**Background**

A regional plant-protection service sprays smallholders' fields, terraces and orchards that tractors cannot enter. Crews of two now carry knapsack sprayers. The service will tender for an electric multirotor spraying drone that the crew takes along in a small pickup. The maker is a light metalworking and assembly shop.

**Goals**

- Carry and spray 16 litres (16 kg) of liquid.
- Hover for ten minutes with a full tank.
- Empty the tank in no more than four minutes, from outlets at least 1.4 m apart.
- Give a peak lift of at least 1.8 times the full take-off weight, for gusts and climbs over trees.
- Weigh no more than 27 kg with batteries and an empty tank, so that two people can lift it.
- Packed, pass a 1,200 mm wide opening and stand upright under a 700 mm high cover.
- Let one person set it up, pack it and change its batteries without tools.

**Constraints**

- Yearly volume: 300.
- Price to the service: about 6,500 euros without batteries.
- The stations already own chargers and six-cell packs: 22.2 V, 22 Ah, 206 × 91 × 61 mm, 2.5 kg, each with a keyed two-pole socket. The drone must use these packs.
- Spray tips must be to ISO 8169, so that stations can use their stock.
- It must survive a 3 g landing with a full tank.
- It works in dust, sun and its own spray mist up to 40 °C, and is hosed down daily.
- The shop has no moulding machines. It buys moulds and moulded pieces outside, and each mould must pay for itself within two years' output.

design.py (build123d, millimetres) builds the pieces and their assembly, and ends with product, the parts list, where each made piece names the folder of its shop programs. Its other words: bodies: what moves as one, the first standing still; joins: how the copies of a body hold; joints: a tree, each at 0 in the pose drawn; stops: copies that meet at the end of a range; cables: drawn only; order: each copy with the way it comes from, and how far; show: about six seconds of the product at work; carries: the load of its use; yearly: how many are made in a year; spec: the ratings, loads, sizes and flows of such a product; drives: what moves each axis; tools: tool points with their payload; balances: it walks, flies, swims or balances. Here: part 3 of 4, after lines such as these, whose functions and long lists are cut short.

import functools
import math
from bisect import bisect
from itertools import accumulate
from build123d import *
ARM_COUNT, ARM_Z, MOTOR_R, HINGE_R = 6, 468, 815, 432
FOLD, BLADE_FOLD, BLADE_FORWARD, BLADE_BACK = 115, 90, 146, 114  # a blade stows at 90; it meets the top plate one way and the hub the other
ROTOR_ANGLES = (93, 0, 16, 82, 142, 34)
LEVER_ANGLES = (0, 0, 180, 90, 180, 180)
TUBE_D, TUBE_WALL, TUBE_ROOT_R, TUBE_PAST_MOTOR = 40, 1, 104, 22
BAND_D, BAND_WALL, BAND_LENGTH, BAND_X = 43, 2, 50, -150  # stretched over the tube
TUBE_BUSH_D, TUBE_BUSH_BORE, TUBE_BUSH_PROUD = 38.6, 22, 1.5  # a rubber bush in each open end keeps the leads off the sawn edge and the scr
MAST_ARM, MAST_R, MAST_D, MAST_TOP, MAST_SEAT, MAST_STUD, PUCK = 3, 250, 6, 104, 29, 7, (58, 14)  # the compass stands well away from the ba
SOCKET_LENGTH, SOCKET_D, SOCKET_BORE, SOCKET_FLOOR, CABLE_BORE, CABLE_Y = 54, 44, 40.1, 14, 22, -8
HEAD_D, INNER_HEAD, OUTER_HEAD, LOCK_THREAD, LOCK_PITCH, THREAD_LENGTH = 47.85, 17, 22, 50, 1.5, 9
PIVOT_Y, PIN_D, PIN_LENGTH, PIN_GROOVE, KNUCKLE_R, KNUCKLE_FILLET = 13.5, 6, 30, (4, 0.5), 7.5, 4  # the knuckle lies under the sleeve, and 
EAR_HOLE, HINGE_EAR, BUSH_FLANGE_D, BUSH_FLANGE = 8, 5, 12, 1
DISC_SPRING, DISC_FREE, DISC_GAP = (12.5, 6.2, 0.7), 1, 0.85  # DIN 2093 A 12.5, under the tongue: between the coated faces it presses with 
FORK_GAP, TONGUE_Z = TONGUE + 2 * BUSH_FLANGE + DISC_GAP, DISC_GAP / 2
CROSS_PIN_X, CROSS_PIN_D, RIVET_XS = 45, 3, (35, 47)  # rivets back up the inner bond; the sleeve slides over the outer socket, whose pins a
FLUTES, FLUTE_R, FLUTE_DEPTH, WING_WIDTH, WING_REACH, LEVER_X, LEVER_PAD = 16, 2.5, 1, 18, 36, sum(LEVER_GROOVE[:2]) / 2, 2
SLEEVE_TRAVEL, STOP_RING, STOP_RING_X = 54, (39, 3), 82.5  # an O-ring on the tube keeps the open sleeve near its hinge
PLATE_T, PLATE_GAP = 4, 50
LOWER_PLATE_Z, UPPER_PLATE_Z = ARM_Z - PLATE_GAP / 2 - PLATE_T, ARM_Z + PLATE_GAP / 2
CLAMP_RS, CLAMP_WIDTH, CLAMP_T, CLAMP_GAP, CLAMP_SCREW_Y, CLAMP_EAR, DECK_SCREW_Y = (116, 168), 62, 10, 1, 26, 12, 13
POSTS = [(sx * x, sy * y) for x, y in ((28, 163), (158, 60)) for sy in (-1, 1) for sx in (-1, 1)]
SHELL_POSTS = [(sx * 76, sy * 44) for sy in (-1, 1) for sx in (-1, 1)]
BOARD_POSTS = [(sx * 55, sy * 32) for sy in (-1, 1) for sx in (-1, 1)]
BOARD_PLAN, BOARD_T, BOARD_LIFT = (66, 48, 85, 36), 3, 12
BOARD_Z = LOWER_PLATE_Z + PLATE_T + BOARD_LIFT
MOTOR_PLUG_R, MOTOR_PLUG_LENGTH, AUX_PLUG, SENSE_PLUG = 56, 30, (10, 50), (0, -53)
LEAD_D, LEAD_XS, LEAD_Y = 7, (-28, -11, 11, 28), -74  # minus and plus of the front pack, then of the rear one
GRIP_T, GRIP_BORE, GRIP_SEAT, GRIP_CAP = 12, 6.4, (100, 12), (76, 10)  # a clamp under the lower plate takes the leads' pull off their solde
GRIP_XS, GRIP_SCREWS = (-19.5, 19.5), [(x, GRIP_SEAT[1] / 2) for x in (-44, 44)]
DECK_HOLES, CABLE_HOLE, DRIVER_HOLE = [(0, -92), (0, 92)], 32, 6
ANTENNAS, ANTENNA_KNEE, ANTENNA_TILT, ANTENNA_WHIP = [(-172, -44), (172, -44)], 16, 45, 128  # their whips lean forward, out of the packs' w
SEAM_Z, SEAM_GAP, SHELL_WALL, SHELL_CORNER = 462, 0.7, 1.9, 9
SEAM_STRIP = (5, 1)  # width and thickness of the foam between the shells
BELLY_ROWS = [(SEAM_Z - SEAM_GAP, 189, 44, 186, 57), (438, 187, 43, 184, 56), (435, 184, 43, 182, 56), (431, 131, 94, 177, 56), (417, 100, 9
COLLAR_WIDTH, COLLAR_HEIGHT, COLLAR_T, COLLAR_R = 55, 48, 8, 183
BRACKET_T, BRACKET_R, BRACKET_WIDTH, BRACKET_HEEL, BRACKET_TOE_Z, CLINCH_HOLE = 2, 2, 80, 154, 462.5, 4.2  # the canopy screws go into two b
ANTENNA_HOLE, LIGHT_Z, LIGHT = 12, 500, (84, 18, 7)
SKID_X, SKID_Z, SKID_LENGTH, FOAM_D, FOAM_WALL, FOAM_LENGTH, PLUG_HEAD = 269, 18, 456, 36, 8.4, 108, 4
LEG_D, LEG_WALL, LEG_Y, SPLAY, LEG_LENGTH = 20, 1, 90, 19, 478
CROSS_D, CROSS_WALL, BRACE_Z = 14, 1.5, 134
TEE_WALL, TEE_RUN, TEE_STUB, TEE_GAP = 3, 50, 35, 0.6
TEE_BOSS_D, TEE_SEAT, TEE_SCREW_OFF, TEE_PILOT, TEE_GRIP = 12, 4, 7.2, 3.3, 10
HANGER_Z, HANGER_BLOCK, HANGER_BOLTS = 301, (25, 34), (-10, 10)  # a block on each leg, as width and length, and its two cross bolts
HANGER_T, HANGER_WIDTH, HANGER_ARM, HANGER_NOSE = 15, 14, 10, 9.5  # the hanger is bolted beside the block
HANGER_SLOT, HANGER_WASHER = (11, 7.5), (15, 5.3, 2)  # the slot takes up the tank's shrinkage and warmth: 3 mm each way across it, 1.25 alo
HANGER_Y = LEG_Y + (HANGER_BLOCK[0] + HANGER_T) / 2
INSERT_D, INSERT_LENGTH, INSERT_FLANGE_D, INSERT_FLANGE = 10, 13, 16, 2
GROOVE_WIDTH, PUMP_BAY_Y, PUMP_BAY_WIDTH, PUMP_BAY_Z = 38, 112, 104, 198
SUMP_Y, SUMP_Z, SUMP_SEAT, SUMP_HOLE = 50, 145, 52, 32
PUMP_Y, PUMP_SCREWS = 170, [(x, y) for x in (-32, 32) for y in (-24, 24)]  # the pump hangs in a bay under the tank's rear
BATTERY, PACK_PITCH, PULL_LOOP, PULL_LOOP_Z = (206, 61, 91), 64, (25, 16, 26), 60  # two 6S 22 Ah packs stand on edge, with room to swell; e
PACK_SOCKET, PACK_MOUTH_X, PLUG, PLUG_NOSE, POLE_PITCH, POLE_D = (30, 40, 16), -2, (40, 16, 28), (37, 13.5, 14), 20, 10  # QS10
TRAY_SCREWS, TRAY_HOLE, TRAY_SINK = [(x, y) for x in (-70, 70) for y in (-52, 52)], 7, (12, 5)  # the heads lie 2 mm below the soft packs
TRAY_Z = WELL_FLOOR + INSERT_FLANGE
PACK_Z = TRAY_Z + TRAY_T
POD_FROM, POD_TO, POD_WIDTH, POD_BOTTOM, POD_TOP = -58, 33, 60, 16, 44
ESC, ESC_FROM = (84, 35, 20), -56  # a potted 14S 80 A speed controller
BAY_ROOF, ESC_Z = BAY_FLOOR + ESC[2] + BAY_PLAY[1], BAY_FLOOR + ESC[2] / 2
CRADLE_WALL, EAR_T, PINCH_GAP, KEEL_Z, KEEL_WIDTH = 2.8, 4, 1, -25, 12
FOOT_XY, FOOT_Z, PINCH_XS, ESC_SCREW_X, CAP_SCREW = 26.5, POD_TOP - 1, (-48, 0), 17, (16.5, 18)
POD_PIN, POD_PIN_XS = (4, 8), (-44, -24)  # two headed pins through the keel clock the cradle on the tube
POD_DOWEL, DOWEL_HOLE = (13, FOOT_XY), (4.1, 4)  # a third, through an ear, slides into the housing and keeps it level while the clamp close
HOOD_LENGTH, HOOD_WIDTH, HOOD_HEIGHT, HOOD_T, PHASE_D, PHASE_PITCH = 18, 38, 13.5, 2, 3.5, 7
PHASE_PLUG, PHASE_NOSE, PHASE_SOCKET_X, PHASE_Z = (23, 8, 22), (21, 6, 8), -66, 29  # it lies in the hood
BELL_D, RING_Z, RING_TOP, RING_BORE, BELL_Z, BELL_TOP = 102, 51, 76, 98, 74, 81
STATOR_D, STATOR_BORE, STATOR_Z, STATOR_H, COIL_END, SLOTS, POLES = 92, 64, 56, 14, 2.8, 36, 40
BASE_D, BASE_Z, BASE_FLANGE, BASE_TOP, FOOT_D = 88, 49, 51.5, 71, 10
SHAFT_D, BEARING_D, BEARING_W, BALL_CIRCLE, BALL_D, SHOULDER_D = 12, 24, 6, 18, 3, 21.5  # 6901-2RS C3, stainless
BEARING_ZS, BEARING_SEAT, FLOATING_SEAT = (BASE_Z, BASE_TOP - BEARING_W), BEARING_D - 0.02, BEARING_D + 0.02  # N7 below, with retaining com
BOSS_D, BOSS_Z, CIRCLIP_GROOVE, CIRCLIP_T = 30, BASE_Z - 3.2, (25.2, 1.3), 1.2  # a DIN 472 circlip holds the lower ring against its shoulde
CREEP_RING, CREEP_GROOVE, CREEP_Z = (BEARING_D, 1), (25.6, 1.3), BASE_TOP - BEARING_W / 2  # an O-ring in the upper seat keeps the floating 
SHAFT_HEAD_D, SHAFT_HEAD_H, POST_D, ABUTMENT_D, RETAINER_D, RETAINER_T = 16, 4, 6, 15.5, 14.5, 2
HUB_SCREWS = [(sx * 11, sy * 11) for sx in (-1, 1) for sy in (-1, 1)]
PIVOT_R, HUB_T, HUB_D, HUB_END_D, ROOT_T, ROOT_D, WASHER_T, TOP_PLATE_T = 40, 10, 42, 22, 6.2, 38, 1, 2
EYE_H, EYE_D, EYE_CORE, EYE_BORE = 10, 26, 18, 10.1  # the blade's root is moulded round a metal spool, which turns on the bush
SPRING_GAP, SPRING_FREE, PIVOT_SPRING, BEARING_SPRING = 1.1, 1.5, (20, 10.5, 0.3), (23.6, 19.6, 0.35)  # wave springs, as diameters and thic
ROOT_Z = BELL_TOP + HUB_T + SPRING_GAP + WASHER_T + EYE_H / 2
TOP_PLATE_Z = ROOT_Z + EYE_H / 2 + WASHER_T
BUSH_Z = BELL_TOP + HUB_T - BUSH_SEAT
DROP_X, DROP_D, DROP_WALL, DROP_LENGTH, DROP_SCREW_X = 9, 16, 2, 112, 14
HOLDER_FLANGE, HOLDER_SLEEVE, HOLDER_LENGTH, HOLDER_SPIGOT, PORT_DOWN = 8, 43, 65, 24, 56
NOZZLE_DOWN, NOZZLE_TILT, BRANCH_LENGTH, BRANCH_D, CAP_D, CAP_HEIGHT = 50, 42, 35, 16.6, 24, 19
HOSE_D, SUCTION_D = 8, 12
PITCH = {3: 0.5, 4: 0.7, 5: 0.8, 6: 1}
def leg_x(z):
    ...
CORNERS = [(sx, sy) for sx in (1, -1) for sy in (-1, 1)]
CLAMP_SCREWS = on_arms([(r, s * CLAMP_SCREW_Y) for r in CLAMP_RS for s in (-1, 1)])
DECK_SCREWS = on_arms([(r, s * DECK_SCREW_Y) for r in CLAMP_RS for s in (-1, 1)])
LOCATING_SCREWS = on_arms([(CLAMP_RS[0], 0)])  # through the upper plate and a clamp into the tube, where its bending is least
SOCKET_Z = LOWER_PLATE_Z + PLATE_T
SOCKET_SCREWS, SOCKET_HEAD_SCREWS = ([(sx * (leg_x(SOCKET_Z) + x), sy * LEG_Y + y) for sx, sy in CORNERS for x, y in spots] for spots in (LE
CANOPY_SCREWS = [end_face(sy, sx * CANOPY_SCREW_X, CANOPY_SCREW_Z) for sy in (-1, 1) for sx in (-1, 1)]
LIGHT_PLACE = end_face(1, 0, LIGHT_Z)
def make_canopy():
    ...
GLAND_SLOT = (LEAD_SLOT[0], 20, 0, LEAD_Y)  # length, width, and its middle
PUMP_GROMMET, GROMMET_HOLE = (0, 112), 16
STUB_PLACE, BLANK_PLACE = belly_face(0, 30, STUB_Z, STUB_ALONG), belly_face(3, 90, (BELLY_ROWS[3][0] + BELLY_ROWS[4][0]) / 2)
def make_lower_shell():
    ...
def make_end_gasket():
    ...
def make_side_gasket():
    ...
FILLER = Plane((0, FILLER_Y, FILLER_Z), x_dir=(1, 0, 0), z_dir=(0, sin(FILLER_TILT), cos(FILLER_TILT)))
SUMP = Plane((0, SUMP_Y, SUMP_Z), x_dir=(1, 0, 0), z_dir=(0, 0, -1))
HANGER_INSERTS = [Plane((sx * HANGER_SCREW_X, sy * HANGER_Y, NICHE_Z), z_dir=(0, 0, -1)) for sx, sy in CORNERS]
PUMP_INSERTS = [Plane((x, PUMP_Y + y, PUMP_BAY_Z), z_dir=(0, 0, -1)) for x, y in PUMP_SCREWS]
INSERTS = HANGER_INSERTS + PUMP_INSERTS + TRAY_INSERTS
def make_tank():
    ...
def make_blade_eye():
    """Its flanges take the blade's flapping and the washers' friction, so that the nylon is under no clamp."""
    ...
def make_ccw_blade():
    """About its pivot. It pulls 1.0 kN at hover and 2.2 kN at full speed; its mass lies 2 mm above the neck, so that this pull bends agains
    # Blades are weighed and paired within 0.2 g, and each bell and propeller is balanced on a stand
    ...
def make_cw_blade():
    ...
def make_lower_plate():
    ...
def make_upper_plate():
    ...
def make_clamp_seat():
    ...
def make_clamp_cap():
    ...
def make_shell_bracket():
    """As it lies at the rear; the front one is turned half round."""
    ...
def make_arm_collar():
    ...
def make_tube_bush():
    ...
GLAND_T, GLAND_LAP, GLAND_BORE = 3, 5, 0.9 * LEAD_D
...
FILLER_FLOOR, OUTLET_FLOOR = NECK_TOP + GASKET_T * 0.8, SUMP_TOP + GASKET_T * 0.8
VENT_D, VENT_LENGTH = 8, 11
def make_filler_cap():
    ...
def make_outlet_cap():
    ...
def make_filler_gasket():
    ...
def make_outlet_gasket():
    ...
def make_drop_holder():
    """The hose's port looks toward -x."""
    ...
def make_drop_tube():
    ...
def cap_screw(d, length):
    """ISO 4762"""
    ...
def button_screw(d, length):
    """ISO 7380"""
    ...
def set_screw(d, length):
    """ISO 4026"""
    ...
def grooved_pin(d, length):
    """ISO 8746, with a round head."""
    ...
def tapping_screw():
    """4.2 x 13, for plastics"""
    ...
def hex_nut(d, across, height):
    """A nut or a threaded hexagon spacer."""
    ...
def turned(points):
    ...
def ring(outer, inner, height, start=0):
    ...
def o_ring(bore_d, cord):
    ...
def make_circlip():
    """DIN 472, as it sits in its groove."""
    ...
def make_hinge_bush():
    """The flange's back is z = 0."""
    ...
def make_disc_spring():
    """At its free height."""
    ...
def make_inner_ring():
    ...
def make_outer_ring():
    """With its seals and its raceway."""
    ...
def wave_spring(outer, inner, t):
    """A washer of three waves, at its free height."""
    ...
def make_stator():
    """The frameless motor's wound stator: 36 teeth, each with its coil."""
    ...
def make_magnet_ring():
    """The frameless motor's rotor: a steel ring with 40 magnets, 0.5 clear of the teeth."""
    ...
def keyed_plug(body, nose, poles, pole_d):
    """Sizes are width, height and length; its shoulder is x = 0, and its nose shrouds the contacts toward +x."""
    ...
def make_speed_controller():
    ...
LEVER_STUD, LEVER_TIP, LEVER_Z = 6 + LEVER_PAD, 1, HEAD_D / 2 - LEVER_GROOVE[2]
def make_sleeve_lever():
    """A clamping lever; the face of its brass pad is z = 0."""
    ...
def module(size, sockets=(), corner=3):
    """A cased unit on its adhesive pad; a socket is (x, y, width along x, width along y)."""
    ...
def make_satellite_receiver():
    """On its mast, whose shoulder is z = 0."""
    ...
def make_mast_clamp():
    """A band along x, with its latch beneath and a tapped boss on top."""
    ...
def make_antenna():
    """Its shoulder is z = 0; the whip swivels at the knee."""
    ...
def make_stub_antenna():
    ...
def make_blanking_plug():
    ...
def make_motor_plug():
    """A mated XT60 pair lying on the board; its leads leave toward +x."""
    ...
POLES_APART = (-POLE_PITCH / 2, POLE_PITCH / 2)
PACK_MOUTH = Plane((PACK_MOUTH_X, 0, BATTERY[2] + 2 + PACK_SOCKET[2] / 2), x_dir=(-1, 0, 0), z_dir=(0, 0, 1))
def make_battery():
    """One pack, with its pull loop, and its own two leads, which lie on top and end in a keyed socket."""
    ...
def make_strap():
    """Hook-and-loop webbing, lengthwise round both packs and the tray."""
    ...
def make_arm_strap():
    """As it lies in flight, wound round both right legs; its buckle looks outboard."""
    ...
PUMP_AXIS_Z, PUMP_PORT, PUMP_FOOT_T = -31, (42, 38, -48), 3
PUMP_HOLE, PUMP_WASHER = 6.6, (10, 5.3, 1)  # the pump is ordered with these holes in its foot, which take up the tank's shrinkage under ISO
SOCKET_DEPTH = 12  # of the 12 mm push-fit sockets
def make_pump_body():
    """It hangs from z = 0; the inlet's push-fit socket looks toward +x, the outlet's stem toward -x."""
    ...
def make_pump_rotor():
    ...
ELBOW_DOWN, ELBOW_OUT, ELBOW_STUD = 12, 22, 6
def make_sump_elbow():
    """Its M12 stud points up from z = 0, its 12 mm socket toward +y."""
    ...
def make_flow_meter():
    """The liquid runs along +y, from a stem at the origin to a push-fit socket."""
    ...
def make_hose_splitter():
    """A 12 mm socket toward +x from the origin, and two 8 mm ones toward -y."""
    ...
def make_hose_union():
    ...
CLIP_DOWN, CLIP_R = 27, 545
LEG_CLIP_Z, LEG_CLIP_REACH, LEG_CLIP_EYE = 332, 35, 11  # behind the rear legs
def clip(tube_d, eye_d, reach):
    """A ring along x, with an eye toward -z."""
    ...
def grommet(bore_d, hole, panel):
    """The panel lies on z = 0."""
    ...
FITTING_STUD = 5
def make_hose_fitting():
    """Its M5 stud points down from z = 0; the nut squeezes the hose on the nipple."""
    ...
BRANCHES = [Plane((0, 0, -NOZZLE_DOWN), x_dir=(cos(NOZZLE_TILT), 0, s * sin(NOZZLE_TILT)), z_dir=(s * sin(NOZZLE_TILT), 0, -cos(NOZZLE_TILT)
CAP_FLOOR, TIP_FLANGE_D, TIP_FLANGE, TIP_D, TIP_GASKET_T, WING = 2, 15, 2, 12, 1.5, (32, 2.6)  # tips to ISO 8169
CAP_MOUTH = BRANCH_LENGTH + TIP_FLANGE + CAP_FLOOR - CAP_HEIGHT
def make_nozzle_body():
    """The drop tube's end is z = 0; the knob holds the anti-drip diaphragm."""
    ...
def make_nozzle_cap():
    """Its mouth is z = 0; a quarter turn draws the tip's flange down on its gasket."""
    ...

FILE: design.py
def make_spray_tip():
    """A hollow cone of 60 degrees needs no clocking, and from its slanted branch it stays 18 degrees below level."""
    return turned([(0, 2.5), (0, TIP_FLANGE_D / 2), (TIP_FLANGE, TIP_FLANGE_D / 2), (TIP_FLANGE, TIP_D / 2), (8, TIP_D / 2, 1), (8, 3), (6.5, 0.9), (5.5, 0.9), (4, 2.5)])


def make_tank_insert():
    """Its flange's outer face is z = 0."""
    flange, r = INSERT_FLANGE_D / 2, INSERT_D / 2
    return turned([(0, 2.5), (0, flange), (-INSERT_FLANGE, flange), (-INSERT_FLANGE, r), (-INSERT_LENGTH, r), (-INSERT_LENGTH, 0), (1 - INSERT_LENGTH, 0), (1 - INSERT_LENGTH, 2.5)])


def make_strainer():
    """A mesh thimble that slides into the sump's neck; the cap clamps its flange."""
    r, grip, top = SUMP_BORE / 2 - 0.1, STRAINER_GRIP[0] / 2, OUTLET_FLOOR + STRAINER_GRIP[1]
    collar = [(top, grip - 2.5), (top, grip), (top - 1.5, grip), (top - 1.5, grip - 1), (OUTLET_FLOOR, grip - 1), (OUTLET_FLOOR, r + 1.3), (SUMP_TOP, r + 1.3), (SUMP_TOP, r)]
    with BuildPart() as strainer:
        revolve(about_z([*collar, (7, r), (5, 11), (-20, 10.5), (-20, 0), (-19, 0), (-19, 9.5), (5, 10)]), Axis.Z)
        with Locations((0, 0, -7)), PolarLocations(10, 8):
            Box(4, 4.5, 20, mode=Mode.SUBTRACT)
    return strainer.part


# ======== Where things stand

ARMS = [Pos(0, 0, ARM_Z) * Rot(0, 0, 360 / ARM_COUNT * k) for k in range(ARM_COUNT)]
HINGES = [arm * Pos(HINGE_R, 0, 0) for arm in ARMS]
PODS = [arm * Pos(MOTOR_R, 0, 0) for arm in ARMS]
ROTORS = [Pos(pod.position) * Rot(0, 0, angle) for pod, angle in zip(PODS, ROTOR_ANGLES)]
BLADES = [[rotor * Rot(0, 0, turn) * Pos(PIVOT_R, 0, ROOT_Z) for turn in (0, 180)] for rotor in ROTORS]
SPRAY_ARMS = (0, 3)
DROPS = [PODS[k] * Pos(DROP_X, 0, KEEL_Z) for k in SPRAY_ARMS]
NOZZLES = [Pos(drop.position) * Pos(0, 0, -HOLDER_LENGTH - DROP_LENGTH) for drop in DROPS]
SPOUTS = [nozzle * branch.location for nozzle in NOZZLES for branch in BRANCHES]
UNION = Pos(MOTOR_R - 50, 0, -67) * Rot(0, 98, 0)
FLIP = Rot(180, 0, 0)

DECK_Z = UPPER_PLATE_Z + PLATE_T
PUMP = Pos(0, PUMP_Y, PUMP_BAY_Z - INSERT_FLANGE)
ELBOW = Pos(0, SUMP_Y, SUMP_Z - OUTLET_TOP)
METER = ELBOW * Pos(0, ELBOW_OUT - SOCKET_DEPTH, -ELBOW_DOWN)
SPLITTER = PUMP * Pos(SOCKET_DEPTH - PUMP_PORT[0], *PUMP_PORT[1:])
BELLY_FLOOR = BELLY_ROWS[-1][0] + SHELL_WALL
SHELL_POST_LENGTH = 21
MODULES = {"Flight controller": (0, 0), "Power module": (-90, -50), "Radio receiver": (90, -50), "Bus hub": (-90, 50), "Pump driver": (90, 50)}
MAST = ARMS[MAST_ARM] * Pos(MAST_R, 0, 0)
PACKS = [Pos(0, s * PACK_PITCH / 2, PACK_Z) for s in (-1, 1)]
PLUGS = [pack * PACK_MOUTH.location for pack in PACKS]
GRIP = Pos(0, LEAD_Y, LOWER_PLATE_Z - GRIP_T)


def at(origin, x_dir, z_dir):
    return Plane(origin, x_dir, z_dir).location


def down_leg(sx):
    return Vector(sx * LEG_AXIS.X, 0, LEG_AXIS.Z)


def across_leg(sx):
    return Vector(sx * LEG_OUT.X, 0, LEG_OUT.Z)


def on_leg(sx, sy, z):
    return Vector(sx * leg_x(z), sy * LEG_Y, z)


def tee_place(origin, stub, face):
    return at(origin, Vector(stub).cross(Vector(face)), face)


LEG_SOCKETS = [Pos(on_leg(sx, sy, SOCKET_Z)) * Rot(0, 0, 90 - 90 * sx) for sx, sy in CORNERS]
LARGE_TEES = [tee_place(on_leg(sx, sy, SKID_Z), -down_leg(sx), across_leg(sx)) for sx, sy in CORNERS] + [tee_place(on_leg(sx, sy, BRACE_Z), (0, -sy, 0), across_leg(sx)) for sx, sy in CORNERS]
SMALL_TEES = [tee_place(on_leg(sx, 0, BRACE_Z), (-sx, 0, 0), (0, 0, 1)) for sx in (1, -1)]
TEE_BOLTS = [tee * Pos(*spot) for tees, stub in ((LARGE_TEES, LEG_D), (SMALL_TEES, CROSS_D)) for tee in tees for spot in tee_screws(stub)]
LEG_CLIPS = [at(on_leg(sx, 1, LEG_CLIP_Z), down_leg(sx), (0, -1, 0)) for sx in (1, -1)]
HANGERS = [at((sx * leg_x(HANGER_Z), sy * HANGER_Y, HANGER_Z), (sx, 0, 0), (0, -sx, 0)) for sx, sy in CORNERS]
HANGER_BLOCKS = [at(on_leg(sx, sy, HANGER_Z), down_leg(sx), across_leg(sx)) for sx, sy in CORNERS]
SEAM = Pos(0, 0, SEAM_Z - SEAM_GAP)
ALONG_Y = Rot(0, 0, 90)

if __name__ == "__main__":
    clamp_seat, clamp_cap, inner_tube, outer_tube = make_clamp_seat(), make_clamp_cap(), make_inner_tube(), make_outer_tube()
    inner_socket, outer_socket, sleeve, lever, collar, band = make_inner_socket(), make_outer_socket(), make_lock_sleeve(), make_sleeve_lever(), make_arm_collar(), make_chafe_band()
    housing, cradle, nose, hood, controller = make_pod_housing(), make_pod_cradle(), make_nose_cap(), make_wire_hood(), make_speed_controller()
    base, bell, shaft, retainer, stator, magnets = make_motor_base(), make_bell(), make_motor_shaft(), make_retainer(), make_stator(), make_magnet_ring()
    hub, top_plate, ccw_blade, cw_blade = make_hub(), make_top_plate(), make_ccw_blade(), make_cw_blade()
    leg_socket, leg, skid, side_brace, foam = make_leg_socket(), make_leg(), make_skid(), make_side_brace(), make_foam_foot()
    large_cap, large_seat, small_cap, small_seat = make_large_tee_cap(), make_large_tee_seat(), make_small_tee_cap(), make_small_tee_seat()
    hanger, hanger_block, hanger_washer, bracket, tee_screw = make_tank_hanger(), make_hanger_block(), ring(*HANGER_WASHER), make_shell_bracket(), tapping_screw()
    holder, drop_tube, nozzle_body, nozzle_cap, tip = make_drop_holder(), make_drop_tube(), make_nozzle_body(), make_nozzle_cap(), make_spray_tip()
    fitting, union, antenna, motor_plug, battery_plug = make_hose_fitting(), make_hose_union(), make_antenna(), make_motor_plug(), keyed_plug(PLUG, PLUG_NOSE, POLES_APART, POLE_D)
    pack, phase_plug, tube_bush, lead_seal = make_battery(), keyed_plug(PHASE_PLUG, PHASE_NOSE, PHASE_YS, PHASE_D), make_tube_bush(), make_lead_seal()
    end_gasket, side_gasket, bearing_spring = make_end_gasket(), make_side_gasket(), wave_spring(*BEARING_SPRING)
    hose_clip, leg_clip, plate_grommet = clip(TUBE_D, HOSE_D + 0.6, CLIP_DOWN), clip(LEG_D, LEG_CLIP_EYE, LEG_CLIP_REACH), grommet(CABLE_HOLE - 5, CABLE_HOLE, PLATE_T)
    bearing_spacer, bush, wave_washer, tip_gasket = make_bearing_spacer(), make_pivot_bush(), wave_spring(*PIVOT_SPRING), ring(BRANCH_D - 0.2, 6, TIP_GASKET_T)
    outer_ring, inner_ring, washer = make_outer_ring(), make_inner_ring(), ring(*PIVOT_SPRING[:2], WASHER_T)
    pin, hinge_bush, disc_spring, pin_screw, stop_ring = make_hinge_pin(), make_hinge_bush(), make_disc_spring(), set_screw(4, 5), o_ring(*STOP_RING)
    rivet, pod_pin, circlip, creep_ring = grooved_pin(CROSS_PIN_D, 4), grooved_pin(*POD_PIN), make_circlip(), o_ring(*CREEP_RING)
    post, shell_post, board_post = hex_nut(3, 5.5, PLATE_GAP), hex_nut(3, 5.5, SHELL_POST_LENGTH), hex_nut(3, 5.5, BOARD_LIFT)
    cross_pin, antenna_nut = ring(CROSS_PIN_D + 0.04, 1.8, 4, -4), hex_nut(6, 10, 3)
    clinch_nut = turned([(-0.9, 1.5), (-0.9, CLINCH_HOLE / 2), (0, CLINCH_HOLE / 2), (0, 3.15), (1.5, 3.15), (1.5, 1.5)])
    insert, pump_washer, blade_eye = make_tank_insert(), ring(*PUMP_WASHER), make_blade_eye()
    end_plug = turned([(0, LEG_D / 2), (PLUG_HEAD, LEG_D / 2, 1.5), (PLUG_HEAD, 0), (1, 0), (1, 6), (-12, 6), (-12, LEG_D / 2 - LEG_WALL - 0.5), (-10, LEG_D / 2 - LEG_WALL + 0.3), (0, LEG_D / 2 - LEG_WALL + 0.3)])
    vent = turned([(-VENT_LENGTH, 2), (-VENT_LENGTH, VENT_D / 2), (0, VENT_D / 2), (0, 6), (2.5, 6, 1), (2.5, 2)])
    assembly = Compound(children=[
        Pos(0, 0, LOWER_PLATE_Z) * make_lower_plate(),  # Lower plate-1
        Pos(0, 0, UPPER_PLATE_Z) * make_upper_plate(),  # Upper plate-1
        *[arm * at((r, 0, 0), (0, 1, 0), (1, 0, 0)) * clamp_seat for arm in ARMS for r in CLAMP_RS],  # Clamp seat
        *[arm * at((r, 0, 0), (0, -1, 0), (1, 0, 0)) * clamp_cap for arm in ARMS for r in CLAMP_RS],  # Clamp cap
        *[Pos(*p, LOWER_PLATE_Z) * FLIP * button_screw(4, 12) for p in CLAMP_SCREWS],  # Seat screw
        *[Pos(*p, ARM_Z + CLAMP_EAR) * cap_screw(4, 20) for p in CLAMP_SCREWS],  # Clamp screw
        *[Pos(*p, DECK_Z) * button_screw(4, 10) for p in DECK_SCREWS],  # Deck screw
        *[Pos(*p, DECK_Z) * button_screw(4, 12) for p in LOCATING_SCREWS],  # Upper locating screw
        *[Pos(*p, LOWER_PLATE_Z + PLATE_T) * post for p in POSTS],  # Standoff
        *[Pos(*p, LOWER_PLATE_Z) * FLIP * button_screw(3, 10) for p in POSTS],  # Lower standoff screw
        *[Pos(*p, DECK_Z + BRACKET_T * (abs(p[1]) > BRACKET_HEEL)) * button_screw(3, 10) for p in POSTS],  # Upper standoff screw
        *[Rot(0, 0, turn) * bracket for turn in (180, 0)],  # Shell bracket
        *[face.offset(-SHELL_WALL - BRACKET_T).location * FLIP * clinch_nut for face in CANOPY_SCREWS],  # Clinch nut
        Pos() * make_canopy(),  # Canopy-1
        *[face.location * button_screw(3, 6) for face in CANOPY_SCREWS],  # Canopy screw
        Pos() * make_lower_shell(),  # Lower shell-1
        *[Pos(*p, LOWER_PLATE_Z - SHELL_POST_LENGTH) * shell_post for p in SHELL_POSTS],  # Shell spacer
        *[Pos(*p, LOWER_PLATE_Z + PLATE_T) * button_screw(3, 10) for p in SHELL_POSTS],  # Spacer screw
        *[Pos(*p, BELLY_ROWS[-1][0]) * FLIP * button_screw(3, 8) for p in SHELL_POSTS],  # Shell screw
        *[Pos(*GLAND_SLOT[2:], BELLY_FLOOR) * place * lead_seal for place in (Pos(), Pos(0, 0, GLAND_T) * FLIP)],  # Lead seal
        GRIP * make_lead_clamp(),  # Lead clamp-1
        *[GRIP * Pos(*p, GRIP_T + PLATE_T) * button_screw(4, 12) for p in GRIP_SCREWS],  # Lead clamp screw
        GRIP * Rot(0, 0, 180) * make_lead_clamp_cap(),  # Lead clamp cap-1
        *[GRIP * Pos(x, -GRIP_CAP[1], GRIP_T / 2) * Rot(90, 0, 0) * cap_screw(4, 20) for x in GRIP_XS],  # Lead cap screw
        BLANK_PLACE.location * make_blanking_plug(),  # Blanking plug-1
        STUB_PLACE.location * make_stub_antenna(),  # Stub antenna-1
        *[SEAM * Rot(0, 0, turn) * end_gasket for turn in (0, 180)],  # End gasket
        *[SEAM * Rot(0, 0, turn) * place * side_gasket for turn in (0, 180) for place in (Pos(), Pos(0, 0, SEAM_STRIP[1]) * FLIP)],  # Side gasket
        Pos(*PUMP_GROMMET, BELLY_ROWS[-1][0]) * grommet(GROMMET_HOLE - 4, GROMMET_HOLE, SHELL_WALL),  # Shell grommet-1
        *[place * plate_grommet for place in (Pos(*PUMP_GROMMET, LOWER_PLATE_Z), *[Pos(*p, UPPER_PLATE_Z) for p in DECK_HOLES])],  # Plate grommet
        *[arm * at((COLLAR_R, 0, 0), (0, 1, 0), (1, 0, 0)) * collar for arm in ARMS],  # Arm collar
        Pos(0, 0, BOARD_Z) * make_power_board(),  # Power board-1
        *[Pos(*p, BOARD_Z - BOARD_LIFT) * board_post for p in BOARD_POSTS],  # Board spacer
        *[Pos(*p, LOWER_PLATE_Z) * FLIP * button_screw(3, 10) for p in BOARD_POSTS],  # Board spacer screw
        *[Pos(*p, BOARD_Z + BOARD_T) * button_screw(3, 6) for p in BOARD_POSTS],  # Board screw
        *[arm * Pos(MOTOR_PLUG_R, 0, BOARD_Z + BOARD_T - ARM_Z) * motor_plug for arm in ARMS],  # Motor plug
        Pos(*MODULES["Flight controller"], DECK_Z) * module((46, 72, 17), [(0, 36, 34, 5), (0, -36, 34, 5), (23, 0, 5, 50), (-23, 0, 5, 50)]),  # Flight controller-1
        Pos(*MODULES["Power module"], DECK_Z) * module((50, 34, 15), [(25, 0, 5, 22)]),  # Power module-1
        Pos(*MODULES["Radio receiver"], DECK_Z) * module((50, 30, 13), [(-25, 0, 5, 18), (25, 0, 5, 18)]),  # Radio receiver-1
        Pos(*MODULES["Bus hub"], DECK_Z) * module((44, 30, 12), [(22, 0, 5, 20), (0, 15, 30, 5)]),  # Bus hub-1
        Pos(*MODULES["Pump driver"], DECK_Z) * module((47, 34, 24), [(-23.5, 0, 5, 26)]),  # Pump driver-1
        MAST * make_mast_clamp(),  # Mast clamp-1
        MAST * Pos(0, 0, MAST_SEAT) * make_satellite_receiver(),  # Satellite receiver-1
        LIGHT_PLACE.location * module(LIGHT, corner=5),  # Status light-1
        *[Pos(*p, LOWER_PLATE_Z) * antenna for p in ANTENNAS],  # Antenna
        *[Pos(*p, LOWER_PLATE_Z + PLATE_T) * antenna_nut for p in ANTENNAS],  # Antenna nut
        *[arm * Pos(TUBE_ROOT_R, 0, 0) * inner_tube for arm in ARMS],  # Inner tube
        *[hinge * inner_socket for hinge in HINGES],  # Inner socket
        *[hinge * Rot(0, 180, 0) * outer_socket for hinge in HINGES],  # Outer socket
        *[hinge * Pos(0, PIVOT_Y, s * FORK_GAP / 2) * Rot(90 - 90 * s, 0, 0) * hinge_bush for hinge in HINGES for s in (-1, 1)],  # Hinge bush
        *[hinge * Pos(0, PIVOT_Y, BUSH_FLANGE - FORK_GAP / 2 + (DISC_GAP - DISC_FREE) / 2) * disc_spring for hinge in HINGES],  # Hinge spring
        *[hinge * Pos(0, PIVOT_Y, TONGUE_Z) * pin for hinge in HINGES],  # Hinge pin
        *[hinge * Pos(0, PIVOT_Y + KNUCKLE_R, TONGUE_Z) * Rot(-90, 0, 0) * pin_screw for hinge in HINGES],  # Pin screw
        *[hinge * Pos(-x, sy * SOCKET_D / 2, 0) * Rot(-90 * sy, 0, 0) * rivet for hinge in HINGES for x in RIVET_XS for sy in (-1, 1)],  # Socket rivet
        *[hinge * Pos(CROSS_PIN_X, sy * SOCKET_D / 2, 0) * Rot(-90 * sy, 0, 0) * cross_pin for hinge in HINGES for sy in (-1, 1)],  # Cross pin
        *[hinge * sleeve for hinge in HINGES],  # Lock sleeve
        *[Pos((hinge * Pos(LEVER_X, 0, LEVER_Z)).position) * Rot(0, 0, turn) * lever for hinge, turn in zip(HINGES, LEVER_ANGLES)],  # Sleeve lever
        *[hinge * Pos(SOCKET_FLOOR, 0, 0) * outer_tube for hinge in HINGES],  # Outer tube
        *[hinge * Pos(STOP_RING_X, 0, 0) * Rot(0, 90, 0) * stop_ring for hinge in HINGES],  # Sleeve stop
        *[arm * Pos(r, 0, 0) * Rot(0, turn, 0) * tube_bush for arm in ARMS for r, turn in ((TUBE_ROOT_R - TUBE_BUSH_PROUD, 90), (MOTOR_R + TUBE_PAST_MOTOR + TUBE_BUSH_PROUD, -90))],  # Tube bush
        *[pod * Pos(BAND_X, 0, 0) * band for pod in PODS],  # Chafe band
        *[pod * housing for pod in PODS],  # Pod housing
        *[pod * cradle for pod in PODS],  # Pod cradle
        *[pod * Pos(*p) * FLIP * pod_pin for pod in PODS for p in (*[(x, 0, KEEL_Z) for x in POD_PIN_XS], (*POD_DOWEL, EAR_Z))],  # Pod pin
        *[pod * controller for pod in PODS],  # Speed controller
        *[pod * Pos(PHASE_SOCKET_X, 0, PHASE_Z) * phase_plug for pod in PODS],  # Phase plug
        *[pod * Pos(sx * ESC_SCREW_X, sy * POD_WIDTH / 2, ESC_Z) * Rot(-90 * sy, 0, 0) * button_screw(3, 18) for pod in PODS for sx, sy in CORNERS],  # Controller screw
        *[pod * Pos(*p, EAR_Z) * FLIP * cap_screw(4, 12) for pod in PODS for p in PINCHES],  # Pinch screw
        *[pod * Pos(*p, POD_BOTTOM) * FLIP * cap_screw(4, 35) for pod in PODS for p in FEET],  # Motor screw
        *[pod * Pos(POD_TO, 0, 0) * nose for pod in PODS],  # Nose cap
        *[pod * Pos(POD_TO + NOSE_SEAT, *p) * Rot(0, 90, 0) * cap_screw(3, 8) for pod in PODS for p in CAP_SCREWS],  # Nose screw
        *[pod * Pos(POD_FROM, 0, 0) * hood for pod in PODS],  # Wire hood
        *[pod * Pos(POD_FROM - HOOD_T, *p) * Rot(0, -90, 0) * button_screw(3, 8) for pod in PODS for p in CAP_SCREWS],  # Hood screw
        *[pod * base for pod in PODS],  # Motor base
        *[pod * stator for pod in PODS],  # Stator
        *[pod * Pos(0, 0, z) * outer_ring for pod in PODS for z in BEARING_ZS],  # Bearing outer ring
        *[pod * Pos(0, 0, SPRING_SEAT_Z + (SPRING_GAP - SPRING_FREE) / 2) * bearing_spring for pod in PODS],  # Bearing spring
        *[pod * Pos(0, 0, BASE_Z - CIRCLIP_T) * circlip for pod in PODS],  # Bearing circlip
        *[pod * Pos(0, 0, CREEP_Z) * creep_ring for pod in PODS],  # Creep ring
        *[rotor * Pos(0, 0, z) * inner_ring for rotor in ROTORS for z in BEARING_ZS],  # Bearing inner ring
        *[rotor * Pos(0, 0, BASE_Z + BEARING_W) * bearing_spacer for rotor in ROTORS],  # Bearing spacer
        *[rotor * magnets for rotor in ROTORS],  # Magnet ring
        *[rotor * bell for rotor in ROTORS],  # Bell
        *[rotor * shaft for rotor in ROTORS],  # Motor shaft
        *[rotor * Pos(0, 0, BASE_Z - RETAINER_T) * retainer for rotor in ROTORS],  # Retainer
        *[rotor * Pos(0, 0, BASE_Z - RETAINER_T) * FLIP * button_screw(4, 10) for rotor in ROTORS],  # Retainer screw
        *[rotor * Pos(0, 0, BELL_TOP) * hub for rotor in ROTORS],  # Hub
        *[rotor * Pos(*p, BELL_TOP + HUB_T) * button_screw(4, 16) for rotor in ROTORS for p in HUB_SCREWS],  # Hub screw
        *[rotor * Pos(*p, BUSH_Z) * bush for rotor in ROTORS for p in PIVOTS],  # Pivot bush
        *[rotor * Pos(*p, BELL_TOP + HUB_T + (SPRING_GAP - SPRING_FREE) / 2) * wave_washer for rotor in ROTORS for p in PIVOTS],  # Wave washer
        *[place * ccw_blade for pair in BLADES[0::2] for place in pair],  # Anticlockwise blade
        *[place * cw_blade for pair in BLADES[1::2] for place in pair],  # Clockwise blade
        *[place * blade_eye for pair in BLADES for place in pair],  # Blade eye
        *[place * Pos(0, 0, z) * washer for pair in BLADES for place in pair for z in (-EYE_H / 2 - WASHER_T, EYE_H / 2)],  # Friction washer
        *[rotor * Pos(0, 0, TOP_PLATE_Z) * top_plate for rotor in ROTORS],  # Top plate
        *[rotor * Pos(*p, POST_TOP) * cap_screw(6, 25) for rotor in ROTORS for p in PIVOTS],  # Blade bolt
        *[place * leg_socket for place in LEG_SOCKETS],  # Leg socket
        *[Pos(*p, LOWER_PLATE_Z) * FLIP * button_screw(4, 10) for p in SOCKET_SCREWS],  # Socket screw
        *[Pos(*p, DECK_Z) * button_screw(4, 10) for p in SOCKET_HEAD_SCREWS],  # Socket head screw
        *[at(on_leg(sx, sy, SOCKET_Z) - down_leg(sx) * LEG_TOP, down_leg(sx), across_leg(sx)) * leg for sx, sy in CORNERS],  # Leg
        *[place * Plane(LEG_BOLT_SEAT, z_dir=LEG_OUT).location * button_screw(4, 30) for place in LEG_SOCKETS],  # Leg bolt
        *[Pos(sx * SKID_X, PLUG_HEAD - SKID_LENGTH / 2, SKID_Z) * ALONG_Y * skid for sx in (1, -1)],  # Skid
        *[Pos(sx * SKID_X, sy * (SKID_LENGTH - FOAM_LENGTH) / 2 - FOAM_LENGTH / 2, SKID_Z) * ALONG_Y * foam for sx, sy in CORNERS],  # Foam foot
        *[Pos(sx * SKID_X, sy * (SKID_LENGTH / 2 - PLUG_HEAD), SKID_Z) * Rot(-90 * sy, 0, 0) * end_plug for sx, sy in CORNERS],  # Skid plug
        *[Pos(sx * leg_x(BRACE_Z), -BRACE_LENGTH / 2, BRACE_Z) * ALONG_Y * side_brace for sx in (1, -1)],  # Side brace
        Pos(-CROSS_LENGTH / 2, 0, BRACE_Z) * make_cross_brace(),  # Cross brace-1
        *[tee * large_cap for tee in LARGE_TEES],  # Large tee cap
        *[tee * Rot(0, 180, 0) * large_seat for tee in LARGE_TEES],  # Large tee seat
        *[tee * small_cap for tee in SMALL_TEES],  # Small tee cap
        *[tee * Rot(0, 180, 0) * small_seat for tee in SMALL_TEES],  # Small tee seat
        *[place * Pos(0, 0, TEE_SEAT) * tee_screw for place in TEE_BOLTS],  # Tee screw
        Pos() * make_tank(),  # Tank-1
        *[seat.offset(INSERT_FLANGE).location * insert for seat in INSERTS],  # Tank insert
        *[place * hanger for place in HANGERS],  # Tank hanger
        *[place * hanger_block for place in HANGER_BLOCKS],  # Hanger block
        *[Plane(on_leg(sx, sy, HANGER_Z) + down_leg(sx) * down - Vector(0, sy * HANGER_BLOCK[0] / 2), z_dir=(0, -sy, 0)).location * cap_screw(4, 35) for sx, sy in CORNERS for down in HANGER_BOLTS],  # Hanger bolt
        *[seat.offset(INSERT_FLANGE + HANGER_ARM).location * hanger_washer for seat in HANGER_INSERTS],  # Hanger washer
        *[seat.offset(INSERT_FLANGE + HANGER_ARM + HANGER_WASHER[2]).location * cap_screw(5, 20) for seat in HANGER_INSERTS],  # Hanger screw
        FILLER.location * make_filler_neck(),  # Filler neck-1
        FILLER.location * make_filler_cap(),  # Filler cap-1
        FILLER.offset(FILLER_FLOOR - GASKET_T).location * make_filler_gasket(),  # Filler gasket-1
        FILLER.offset(FILLER_CAP_TOP + RIB_H).location * vent,  # Breather-1
        FILLER.offset(FILLER_FLOOR - 4).location * hex_nut(VENT_D, 13, 4),  # Breather nut-1
        SUMP.location * make_sump_neck(),  # Sump neck-1
        SUMP.location * make_strainer(),  # Strainer-1
        SUMP.offset(OUTLET_FLOOR - GASKET_T).location * make_outlet_gasket(),  # Outlet gasket-1
        SUMP.location * make_outlet_cap(),  # Outlet cap-1
        ELBOW * make_sump_elbow(),  # Sump elbow-1

        METER * make_flow_meter(),  # Flow meter-1
        PUMP * make_pump_body(),  # Pump body-1
        PUMP * Pos(0, -13, PUMP_AXIS_Z) * Rot(90, 0, 0) * make_pump_rotor(),  # Pump rotor-1
        *[seat.offset(INSERT_FLANGE + PUMP_FOOT_T).location * pump_washer for seat in PUMP_INSERTS],  # Pump washer
        *[seat.offset(INSERT_FLANGE + PUMP_FOOT_T + PUMP_WASHER[2]).location * button_screw(5, 12) for seat in PUMP_INSERTS],  # Pump screw
        SPLITTER * make_hose_splitter(),  # Hose splitter-1
        Pos(0, 0, TRAY_Z) * make_battery_tray(),  # Battery tray-1
        *[Pos(*p, PACK_Z - TRAY_SINK[1]) * button_screw(5, 12) for p in TRAY_SCREWS],  # Tray screw
        PACKS[0] * pack,  # Front pack-1
        PACKS[1] * pack,  # Rear pack-1
        *[place * battery_plug for place in PLUGS],  # Battery plug
        Pos() * make_strap(),  # Battery strap-1
        at(on_leg(1, 0, BRACE_Z) - down_leg(1) * (TEE_RUN / 2 + 1), (0, 1, 0), -down_leg(1)) * make_arm_strap(),  # Arm strap-1
        *[drop * holder for drop in DROPS],  # Drop holder
        *[drop * Pos(s * DROP_SCREW_X, 0, -HOLDER_FLANGE) * FLIP * button_screw(4, 12) for drop in DROPS for s in (-1, 1)],  # Holder screw
        *[drop * Pos(-DROP_D / 2, 0, -PORT_DOWN) * Rot(0, -90, 0) * fitting for drop in DROPS],  # Hose fitting
        *[drop * Pos(0, 0, -HOLDER_LENGTH) * Rot(0, 90, 0) * drop_tube for drop in DROPS],  # Drop tube
        *[place * nozzle_body for place in NOZZLES],  # Nozzle body
        *[spout * Pos(0, 0, BRANCH_LENGTH - TIP_GASKET_T) * tip_gasket for spout in SPOUTS],  # Tip gasket
        *[spout * Pos(0, 0, BRANCH_LENGTH) * tip for spout in SPOUTS],  # Spray tip
        *[spout * Pos(0, 0, CAP_MOUTH) * nozzle_cap for spout in SPOUTS],  # Nozzle cap
        *[ARMS[k] * UNION * union for k in SPRAY_ARMS],  # Hose union
        *[ARMS[k] * Pos(CLIP_R, 0, 0) * hose_clip for k in SPRAY_ARMS],  # Hose clip
        *[place * leg_clip for place in LEG_CLIPS],  # Leg clip
    ])


# ======== The product

BLACK, CARBON, RED, STAINLESS = "black anodised", "#202022 plastic", "#c01828 plastic", "stainless steel 304"
ALU, HARD_ALU, NYLON, LAMINATE = "aluminium 6061-T6", "aluminium 7075-T6", "PA6-GF30", "phenolic laminate"
EACH_ARM = range(1, ARM_COUNT + 1)


def made(name, material, finish, **more):
    return name, {"folder": name.lower().replace(" ", "_"), "material": material, "finish": finish, **more}


def unit(name, sold_as, material, finish, grams, **more):
    return name, {"bought": sold_as, "material": material, "finish": finish, "grams": grams, **more}


def thread(male, d, pitch, start, end):
    return {"male": male, "d": d, "pitch": pitch, "from": list(start), "to": list(end)}


def copies(piece, count, group=1):
    """The names of the group-th lot of count copies."""
    return [f"{piece}-{(group - 1) * count + n + 1}" for n in range(count)]


def spot(place, *point):
    return list((place * Pos(*point)).position)


def way(place, *direction):
    return list(Vector(spot(place, *direction)) - place.position)


MOTOR = "frameless outrunner motor 92 x 14, 36 slots, 40 poles, 120 rpm/V, 48 V 35 A, 65 A for ten seconds"
BEARING = "deep-groove ball bearing 12 x 24 x 6 (6901-2RS C3), stainless"
NOZZLE_UNIT = "twin quarter-turn nozzle body with anti-drip check valve, 16 mm push-fit inlet and two winged caps"
PUMP_UNIT = "diaphragm pump with brushless outrunner motor 48 V 60 W, 5 L/min, bypass at 1 MPa"
SCREWS = {"Seat screw": "ISO7380 M4x12", "Clamp screw": "ISO4762 M4x20", "Deck screw": "ISO7380 M4x10", "Upper locating screw": "ISO7380 M4x12", "Pin screw": "ISO4026 M4x5",
          "Lower standoff screw": "ISO7380 M3x10", "Upper standoff screw": "ISO7380 M3x10", "Lead clamp screw": "ISO7380 M4x12", "Lead cap screw": "ISO4762 M4x20",
          "Canopy screw": "ISO7380 M3x6", "Spacer screw": "ISO7380 M3x10", "Shell screw": "ISO7380 M3x8", "Board spacer screw": "ISO7380 M3x10", "Board screw": "ISO7380 M3x6",
          "Antenna nut": "ISO4035 M6x0.75", "Controller screw": "ISO7380 M3x18", "Pinch screw": "ISO4762 M4x12", "Motor screw": "ISO4762 M4x35", "Nose screw": "ISO4762 M3x8",
          "Hood screw": "ISO7380 M3x8", "Retainer screw": "ISO7380 M4x10", "Hub screw": "ISO7380 M4x16", "Blade bolt": "ISO4762 M6x25", "Socket screw": "ISO7380 M4x10",
          "Socket head screw": "ISO7380 M4x10", "Leg bolt": "ISO7380 M4x30", "Tee screw": "TAPPING 4.2x13", "Hanger screw": "ISO4762 M5x20", "Hanger bolt": "ISO4762 M4x35",
          "Pump screw": "ISO7380 M5x12", "Tray screw": "ISO7380 M5x12", "Holder screw": "ISO7380 M4x12"}
BRIGHT_SCREWS = ("Pump screw", "Tray screw", "Hanger screw", "Holder screw")
# All screws are stainless A2-70, blackened but for these, and those in metal are set with thread locker, which also seals them from the aluminium.
# Blade bolts take 7 N m, hanger screws 3, holder screws 1.2, pinch screws 1, pump, lead clamp and lead cap screws 0.6, and the other M4 screws 2.

pieces = dict([
    made("Lower plate", LAMINATE, CARBON), made("Upper plate", LAMINATE, CARBON), made("Clamp seat", ALU, BLACK), made("Clamp cap", ALU, BLACK),
    made("Shell bracket", "aluminium 5052-H32", BLACK), made("Canopy", "ASA", RED), made("Lower shell", "ASA", RED),
    made("Lead seal", "rubber EPDM", "black rubber"), made("Arm collar", "rubber EPDM", "black rubber"), made("Power board", "FR4", "green"),
    made("Lead clamp", "acetal (POM)", CARBON), made("Lead clamp cap", "acetal (POM)", CARBON), made("Battery tray", "HDPE", CARBON), made("Hinge pin", "stainless steel 420", "stainless steel"),
    made("End gasket", "foam", "#262422 plastic"), made("Side gasket", "foam", "#262422 plastic"), made("Tube bush", "rubber EPDM", "black rubber"),
    made("Inner tube", HARD_ALU, BLACK), made("Outer tube", HARD_ALU, BLACK), made("Chafe band", "rubber EPDM", "black rubber"),
    made("Inner socket", ALU, BLACK, threads=[thread(True, LOCK_THREAD, LOCK_PITCH, (-INNER_HEAD, 0, 0), (SLEEVE_FROM, 0, 0))]), made("Outer socket", ALU, BLACK),
    made("Lock sleeve", ALU, BLACK, threads=[thread(False, LOCK_THREAD, LOCK_PITCH, (SLEEVE_FROM, 0, 0), (-INNER_HEAD, 0, 0))]),
    made("Pod housing", "aluminium 6063-T6", BLACK), made("Pod cradle", ALU, BLACK), made("Nose cap", "ASA", CARBON), made("Wire hood", "ASA", CARBON),
    made("Motor base", ALU, BLACK), made("Bell", ALU, BLACK), made("Motor shaft", "stainless steel 303", "stainless steel"), made("Retainer", "stainless steel 304", "stainless steel"),
    made("Bearing spacer", "stainless steel 303", "stainless steel"), made("Pivot bush", "stainless steel 303", "stainless steel"),
    made("Hub", ALU, BLACK), made("Top plate", HARD_ALU, BLACK), made("Blade eye", ALU, BLACK), made("Anticlockwise blade", NYLON, "#2c2c2e plastic"), made("Clockwise blade", NYLON, "#2c2c2e plastic"),
    made("Leg socket", ALU, BLACK), made("Leg", ALU, BLACK), made("Skid", ALU, BLACK), made("Side brace", ALU, BLACK), made("Cross brace", ALU, BLACK),
    made("Foam foot", "foam", "#262422 plastic"), made("Tank hanger", ALU, BLACK), made("Hanger block", ALU, BLACK),
    made("Large tee cap", NYLON, CARBON), made("Large tee seat", NYLON, CARBON), made("Small tee cap", NYLON, CARBON), made("Small tee seat", NYLON, CARBON),
    made("Tank", "HDPE", "#d9d6db plastic"),
    made("Filler neck", "HDPE", "#d9d6db plastic", threads=[thread(True, NECK_THREAD, NECK_PITCH, (0, 0, NECK_TOP), (0, 0, NECK_FLANGE + 4))]),
    made("Filler cap", "PP", CARBON, threads=[thread(False, NECK_THREAD, NECK_PITCH, (0, 0, FILLER_CAP_FROM), (0, 0, FILLER_FLOOR - 5))]),
    made("Sump neck", "HDPE", "#d9d6db plastic", threads=[thread(True, SUMP_THREAD, SUMP_PITCH, (0, 0, SUMP_TOP), (0, 0, NECK_FLANGE + 4))]),
    made("Outlet cap", "acetal (POM)", "#e4e2e0 plastic", threads=[thread(False, SUMP_THREAD, SUMP_PITCH, (0, 0, OUTLET_FROM), (0, 0, OUTLET_FLOOR - 5))]),
    made("Filler gasket", "rubber EPDM", "black rubber"), made("Outlet gasket", "rubber EPDM", "black rubber"),
    made("Drop holder", ALU, BLACK), made("Drop tube", ALU, BLACK),
    *[(name, {"bought": size, "material": STAINLESS, "finish": "stainless steel" if name in BRIGHT_SCREWS else "blackened stainless steel"}) for name, size in SCREWS.items()],
    unit("Cross pin", "spring pin ISO 8752, 3 x 4", STAINLESS, "stainless steel", 0.15), unit("Pod pin", "round-head grooved pin ISO 8746, 4 x 8", STAINLESS, "blackened stainless steel", 1.3),
    unit("Socket rivet", "round-head grooved pin ISO 8746, 3 x 4", STAINLESS, "blackened stainless steel", 0.4),
    unit("Hinge bush", "flanged bronze bush 6 x 8 x 12, 6 long", "phosphor bronze", "bronze", 1.5),
    unit("Hinge spring", "disc spring DIN 2093 A 12.5 x 6.2 x 0.7, 1.0 free, 550 N at 0.8", "stainless spring steel 301", "stainless steel", 0.5, flexible=True),
    unit("Bearing circlip", "internal circlip DIN 472, 24 x 1.2", "stainless spring steel 301", "stainless steel", 1.4, flexible=True),
    ("Creep ring", {"bought": "ORING 24x1", "material": "rubber FKM", "finish": "black rubber"}), ("Sleeve stop", {"bought": "ORING 39x3", "material": "rubber EPDM", "finish": "black rubber"}),
    unit("Hanger washer", "heavy washer DIN 7349, 5.3 x 15 x 2", STAINLESS, "stainless steel", 2.4), unit("Blanking plug", "rubber blanking plug for an 8 mm hole", "rubber EPDM", "black rubber", 0.5),
    ("Clinch nut", {"bought": "CLINCH M3"}), unit("Friction washer", "nylon shim washer 20 x 10.5 x 1", "nylon", "black plastic", 0.26),
    unit("Wave washer", "wave spring washer 20 x 10.5 x 0.3, 1.5 free, 100 N at 1.1", "stainless spring steel 301", "stainless steel", 0.5, flexible=True),
    unit("Bearing spring", "wave spring washer 23.6 x 19.6 x 0.35, 1.5 free, 27 N at 1.1", "stainless spring steel 301", "stainless steel", 0.4, flexible=True),
    unit("Bearing outer ring", BEARING, "stainless steel 420", "stainless steel", 6), unit("Bearing inner ring", BEARING, "stainless steel 420", "stainless steel", 5),
    unit("Standoff", "aluminium hexagon standoff M3 x 50, female", "aluminium", "#b01c20 paint", 3, threads=[thread(False, 3, 0.5, (0, 0, 0), (0, 0, PLATE_GAP))]),
    unit("Shell spacer", "aluminium hexagon standoff M3 x 21, female", "aluminium", "aluminium", 1.3, threads=[thread(False, 3, 0.5, (0, 0, 0), (0, 0, SHELL_POST_LENGTH))]),
    unit("Board spacer", "aluminium hexagon standoff M3 x 12, female", "aluminium", "aluminium", 0.7, threads=[thread(False, 3, 0.5, (0, 0, 0), (0, 0, BOARD_LIFT))]),
    unit("Motor plug", "XT60 plug and board socket, 60 A", "nylon", "#e8b010 plastic", 8),
    unit("Flight controller", "agricultural flight controller with gyros, accelerometers and barometer, 5 V 3 W", "aluminium", "#38383c paint", 90),
    unit("Power module", "power module 18 to 60 V in, 5 V 3 A out, with two voltage inputs", "aluminium", BLACK, 42),
    unit("Radio receiver", "radio control and telemetry receiver 2.4 GHz, 5 V 1 W", "ABS", CARBON, 20),
    unit("Bus hub", "CAN bus hub, 5 V", "ABS", CARBON, 18),
    unit("Pump driver", "potted brushless pump driver 48 V 60 W, for 12 to 14 cells", "aluminium", BLACK, 55),
    unit("Satellite receiver", "sealed satellite receiver with compass on its mast, 5 V 0.5 W", "ABS", "white plastic", 55, threads=[thread(True, 5, 0.8, (0, 0, 0), (0, 0, -MAST_STUD))]),
    unit("Mast clamp", "mast clamp for 40 mm tube, with M5 boss", "aluminium", BLACK, 9, threads=[thread(False, 5, 0.8, (0, 0, MAST_SEAT), (0, 0, MAST_SEAT - MAST_STUD - 1))]),
    unit("Status light", "sealed status light with smoked lens, 5 V 1 W", "PC", "#303034 plastic", 14),
    unit("Antenna", "2.4 GHz swivel whip antenna with bulkhead socket", "TPE", CARBON, 14, threads=[thread(True, 6, 0.75, (0, 0, 0), (0, 0, 9))]),
    unit("Stub antenna", "2.4 GHz snap-in stub antenna for telemetry", "TPE", CARBON, 6),
    unit("Sleeve lever", "clamping lever with M5 stud and brass pad", "zinc", "black paint", 9, threads=[thread(True, 5, 0.8, (0, 0, LEVER_STUD), (0, 0, LEVER_TIP))]),
    unit("Speed controller", "potted sensorless speed controller 14S 80 A, 84 x 35 x 20", "aluminium", "#505054 paint", 90,
         threads=[thread(False, 3, 0.5, (sx * ESC_SCREW_X, sy * ESC[1] / 2, ESC_Z), (sx * ESC_SCREW_X, sy * (ESC[1] / 2 - 7), ESC_Z)) for sx, sy in CORNERS]),
    unit("Phase plug", "keyed three-pole plug, 80 A", "nylon", CARBON, 7),
    unit("Stator", MOTOR, "steel", "copper", 310), unit("Magnet ring", MOTOR, "steel", "#34343c paint", 175),
    unit("Shell grommet", "rubber cable grommet 12 x 16", "rubber", "black rubber", 1), unit("Plate grommet", "rubber cable grommet 27 x 32", "rubber", "black rubber", 3),
    unit("Skid plug", "rubber end plug for 20 mm tube", "rubber EPDM", "#3c3c3e plastic", 2.5),
    unit("Tank insert", "blind knurled heat-set insert M5 with flange, for a 10 mm hole in polyethylene", "stainless steel 316", "stainless steel", 8, threads=[thread(False, 5, 0.8, (0, 0, 0), (0, 0, 1 - INSERT_LENGTH))]),
    unit("Breather", "two-way vent and relief valve M8 with O-ring: 5 L/min in at 5 mbar, blows off at 50 mbar", "stainless steel", "stainless steel", 4, threads=[thread(True, VENT_D, 1.25, (0, 0, 0), (0, 0, -VENT_LENGTH))]),
    ("Breather nut", {"bought": "ISO4035 M8", "finish": "stainless steel"}),
    unit("Strainer", "suction strainer 26 mm, 100 mesh", "PP", "stainless steel", 5),
    unit("Sump elbow", "swivel push-fit elbow with O-ring, M12 x 1.5 to 12 mm", "acetal", CARBON, 12, threads=[thread(True, OUTLET_THREAD, 1.5, (0, 0, 0), (0, 0, ELBOW_STUD))]),
    unit("Flow meter", "turbine flow meter 12 mm, 0.3 to 6 L/min, 5 V", "acetal", "white plastic", 30),
    unit("Pump body", PUMP_UNIT, "nylon", CARBON, 300), unit("Pump rotor", PUMP_UNIT, "steel", "black paint", 85),
    ("Pump washer", {"bought": "ISO7089 M5", "material": STAINLESS, "finish": "stainless steel"}),
    unit("Hose splitter", "push-fit double-branch elbow, 12 mm to two 8 mm hoses", "acetal", CARBON, 12),
    *[unit(name, "soft lithium-polymer flight pack 6S 22 Ah, 22.2 V, 25 C, 206 x 91 x 61, with QS10 socket", "PVC", CARBON, 2490) for name in ("Front pack", "Rear pack")],
    unit("Battery plug", "keyed and shrouded two-pole anti-spark plug QS10, 180 A, 400 A for ten seconds", "nylon", "#a01420 plastic", 35),
    unit("Battery strap", "hook-and-loop webbing strap 40 x 750", "fabric", "#161616 plastic", 30),
    unit("Arm strap", "webbing strap 25 x 3300 with hand buckle", "fabric", RED, 100),
    unit("Hose fitting", "push-on fitting with clamping nut, M5 to 8 x 6 hose", "stainless steel", "stainless steel", 6, threads=[thread(True, 5, 0.8, (0, 0, 0), (0, 0, -FITTING_STUD))]),  # set with thread sealant
    unit("Nozzle body", NOZZLE_UNIT, "acetal", CARBON, 45), unit("Nozzle cap", NOZZLE_UNIT, "acetal", "#0c8060 plastic", 5),
    unit("Spray tip", "hollow-cone spray tip 60-03, ISO 8169, 1.25 L/min at 3.3 bar", "acetal", "#0c8060 plastic", 1.3), unit("Tip gasket", "nozzle seat gasket 16.4 x 6 x 1.5", "rubber EPDM", "black rubber", 0.3),
    unit("Hose union", "push-fit union 8 mm", "acetal", "#1c2038 plastic", 6), unit("Hose clip", "nylon hose clip for 40 mm tube", "nylon", CARBON, 2), unit("Leg clip", "nylon stand-off cable clip for 20 mm tube", "nylon", CARBON, 1.5),
])

ON_ARM = {"Outer socket": 1, "Hinge bush": 2, "Outer tube": 1, "Sleeve stop": 1, "Chafe band": 1, "Pod housing": 1, "Pod cradle": 1, "Speed controller": 1, "Controller screw": 4, "Pinch screw": 4, "Motor screw": 4,
          "Cross pin": 2, "Pod pin": 3, "Phase plug": 1, "Bearing spring": 1, "Bearing circlip": 1, "Creep ring": 1, "Nose cap": 1, "Nose screw": 2, "Wire hood": 1, "Hood screw": 2, "Motor base": 1, "Stator": 1, "Bearing outer ring": 2}
ON_SPRAY_ARM = {"Drop holder": 1, "Holder screw": 2, "Hose fitting": 1, "Drop tube": 1, "Nozzle body": 1, "Tip gasket": 2, "Spray tip": 2, "Nozzle cap": 2, "Hose union": 1, "Hose clip": 1}
ON_ROTOR = {"Bearing inner ring": 2, "Bearing spacer": 1, "Magnet ring": 1, "Bell": 1, "Motor shaft": 1, "Retainer": 1, "Retainer screw": 1, "Hub": 1, "Hub screw": 4,
            "Pivot bush": 2, "Wave washer": 2, "Friction washer": 4, "Top plate": 1, "Blade bolt": 2}
SLEEVE_OPEN, LEVER_OPEN = 360 * SLEEVE_TRAVEL / LOCK_PITCH, 360


def lots(counts, group):
    return [name for piece, count in counts.items() for name in copies(piece, count, group)]


def blades_of(k):
    return copies("Anticlockwise blade" if k % 2 else "Clockwise blade", 2, (k + 1) // 2)


def stowed(k, outward=False):
    """Rotor k turned square to its arm, with both blades folded along it."""
    turn = (60 * (k - 1) + 90 - ROTOR_ANGLES[k - 1]) % 360
    fold = -BLADE_FOLD if outward else BLADE_FOLD
    return {f"rotor {k}": turn, f"blade {k}a": fold, f"blade {k}b": -fold}


bodies, joints, joins, stops, drives = {"frame": []}, [], [], [], []
for k, hinge, pod in zip(EACH_ARM, HINGES, PODS):
    following = k % ARM_COUNT + 1
    bodies[f"arm {k}"] = lots(ON_ARM, k) + [f"Tube bush-{2 * k}"] + (lots(ON_SPRAY_ARM, SPRAY_ARMS.index(k - 1) + 1) if k - 1 in SPRAY_ARMS else [])
    bodies |= {f"sleeve {k}": [f"Lock sleeve-{k}"], f"lever {k}": [f"Sleeve lever-{k}"], f"rotor {k}": lots(ON_ROTOR, k)}
    joints += [
        # The sleeve locks the arm open; folded, it lies on its stop, where the friction of its disc spring keeps it only while the machine stands level; the arm strap must hold it before anyone tilts the machine
        {"name": f"fold {k}", "type": "hinge", "on": "frame", "moves": f"arm {k}", "at": spot(hinge, 0, PIVOT_Y, 0), "axis": [0, 0, 1], "range": [0, FOLD],
         "after": {f"lever {k}": LEVER_OPEN, f"sleeve {k}": SLEEVE_OPEN, **stowed(k), **stowed(following),
                   f"lever {following}": LEVER_OPEN, f"sleeve {following}": SLEEVE_OPEN, f"fold {following}": 60}, "holds_by": [f"Hinge spring-{k}", f"Hinge bush-{2 * k - 1}"]},
        {"name": f"sleeve {k}", "type": "screw", "on": f"arm {k}", "moves": f"sleeve {k}", "at": spot(hinge, 0, 0, 0), "axis": way(hinge, 1, 0, 0), "pitch": LOCK_PITCH,
         "range": [0, SLEEVE_OPEN], "after": {f"lever {k}": LEVER_OPEN}, "comes_out": True},
        {"name": f"lever {k}", "type": "screw", "on": f"sleeve {k}", "moves": f"lever {k}", "at": spot(hinge, LEVER_X, 0, LEVER_Z), "axis": [0, 0, 1], "pitch": PITCH[5], "range": [0, 8 * 360], "comes_out": True},
        {"name": f"rotor {k}", "type": "hinge", "on": f"arm {k}", "moves": f"rotor {k}", "at": spot(pod, 0, 0, STATOR_Z), "axis": [0, 0, 1]}]
    for side, blade, eye, place, washer_name in zip("ab", blades_of(k), copies("Blade eye", 2, k), BLADES[k - 1], copies("Friction washer", 4, k)[0::2]):
        bodies[f"blade {k}{side}"] = [blade, eye]
        joins.append([blade, eye, "overmould"])
        joints.append({"name": f"blade {k}{side}", "type": "hinge", "on": f"rotor {k}", "moves": f"blade {k}{side}", "at": spot(place, 0, 0, 0), "axis": [0, 0, 1],
                       "range": [-BLADE_BACK, BLADE_FORWARD] if k % 2 else [-BLADE_FORWARD, BLADE_BACK], "holds_by": [washer_name, eye]})
    stops += [{"joint": f"fold {k}", "at": end, "between": [f"Outer socket-{k}", f"Inner socket-{k}"]} for end in (0, FOLD)]
    drives.append({"joint": f"rotor {k}", "by": [f"Stator-{k}", f"Magnet ring-{k}"], "rated": 2.5, "peak": 5, "speed": 25200, "brake": False})
    joins += [[f"{a}-{k}", f"{b}-{k}", how] for a, b, how in (
        ("Inner tube", "Inner socket", "glue"), ("Outer tube", "Outer socket", "glue"), ("Sleeve stop", "Outer tube", "press"), ("Arm collar", "Inner tube", "press"),
        ("Phase plug", "Speed controller", "press"), ("Chafe band", "Outer tube", "press"), ("Pod cradle", "Outer tube", "clamp"), ("Stator", "Motor base", "glue"), ("Magnet ring", "Bell", "glue"), ("Motor shaft", "Bell", "press"))]
    joins += [[f"Bearing outer ring-{2 * k - 1}", f"Motor base-{k}", "press"]] + [[name, f"Motor shaft-{k}", "press"] for name in copies("Bearing inner ring", 2, k)]
    joins += [[name, f"Inner socket-{k}", "press"] for name in copies("Socket rivet", 4, k)] + [[name, f"Outer socket-{k}", "press"] for name in copies("Cross pin", 2, k)]
    joins += [[name, f"{side} tube-{k}", "press"] for name, side in zip(copies("Tube bush", 2, k), ("Inner", "Outer"))]
    joins += [[name, f"Pod cradle-{k}", "press"] for name in copies("Pod pin", 3, k)] + [[name, f"Outer socket-{k}", "press"] for name in copies("Hinge bush", 2, k)]
    joins += [[name, f"Inner tube-{k}", "clamp"] for name in copies("Clamp cap", 2, k)] + [[f"Motor plug-{k}", "Power board-1", "solder"]]

bodies |= {"pump": ["Pump rotor-1"], "filler cap": ["Filler cap-1", "Filler gasket-1", "Breather-1", "Breather nut-1"]}
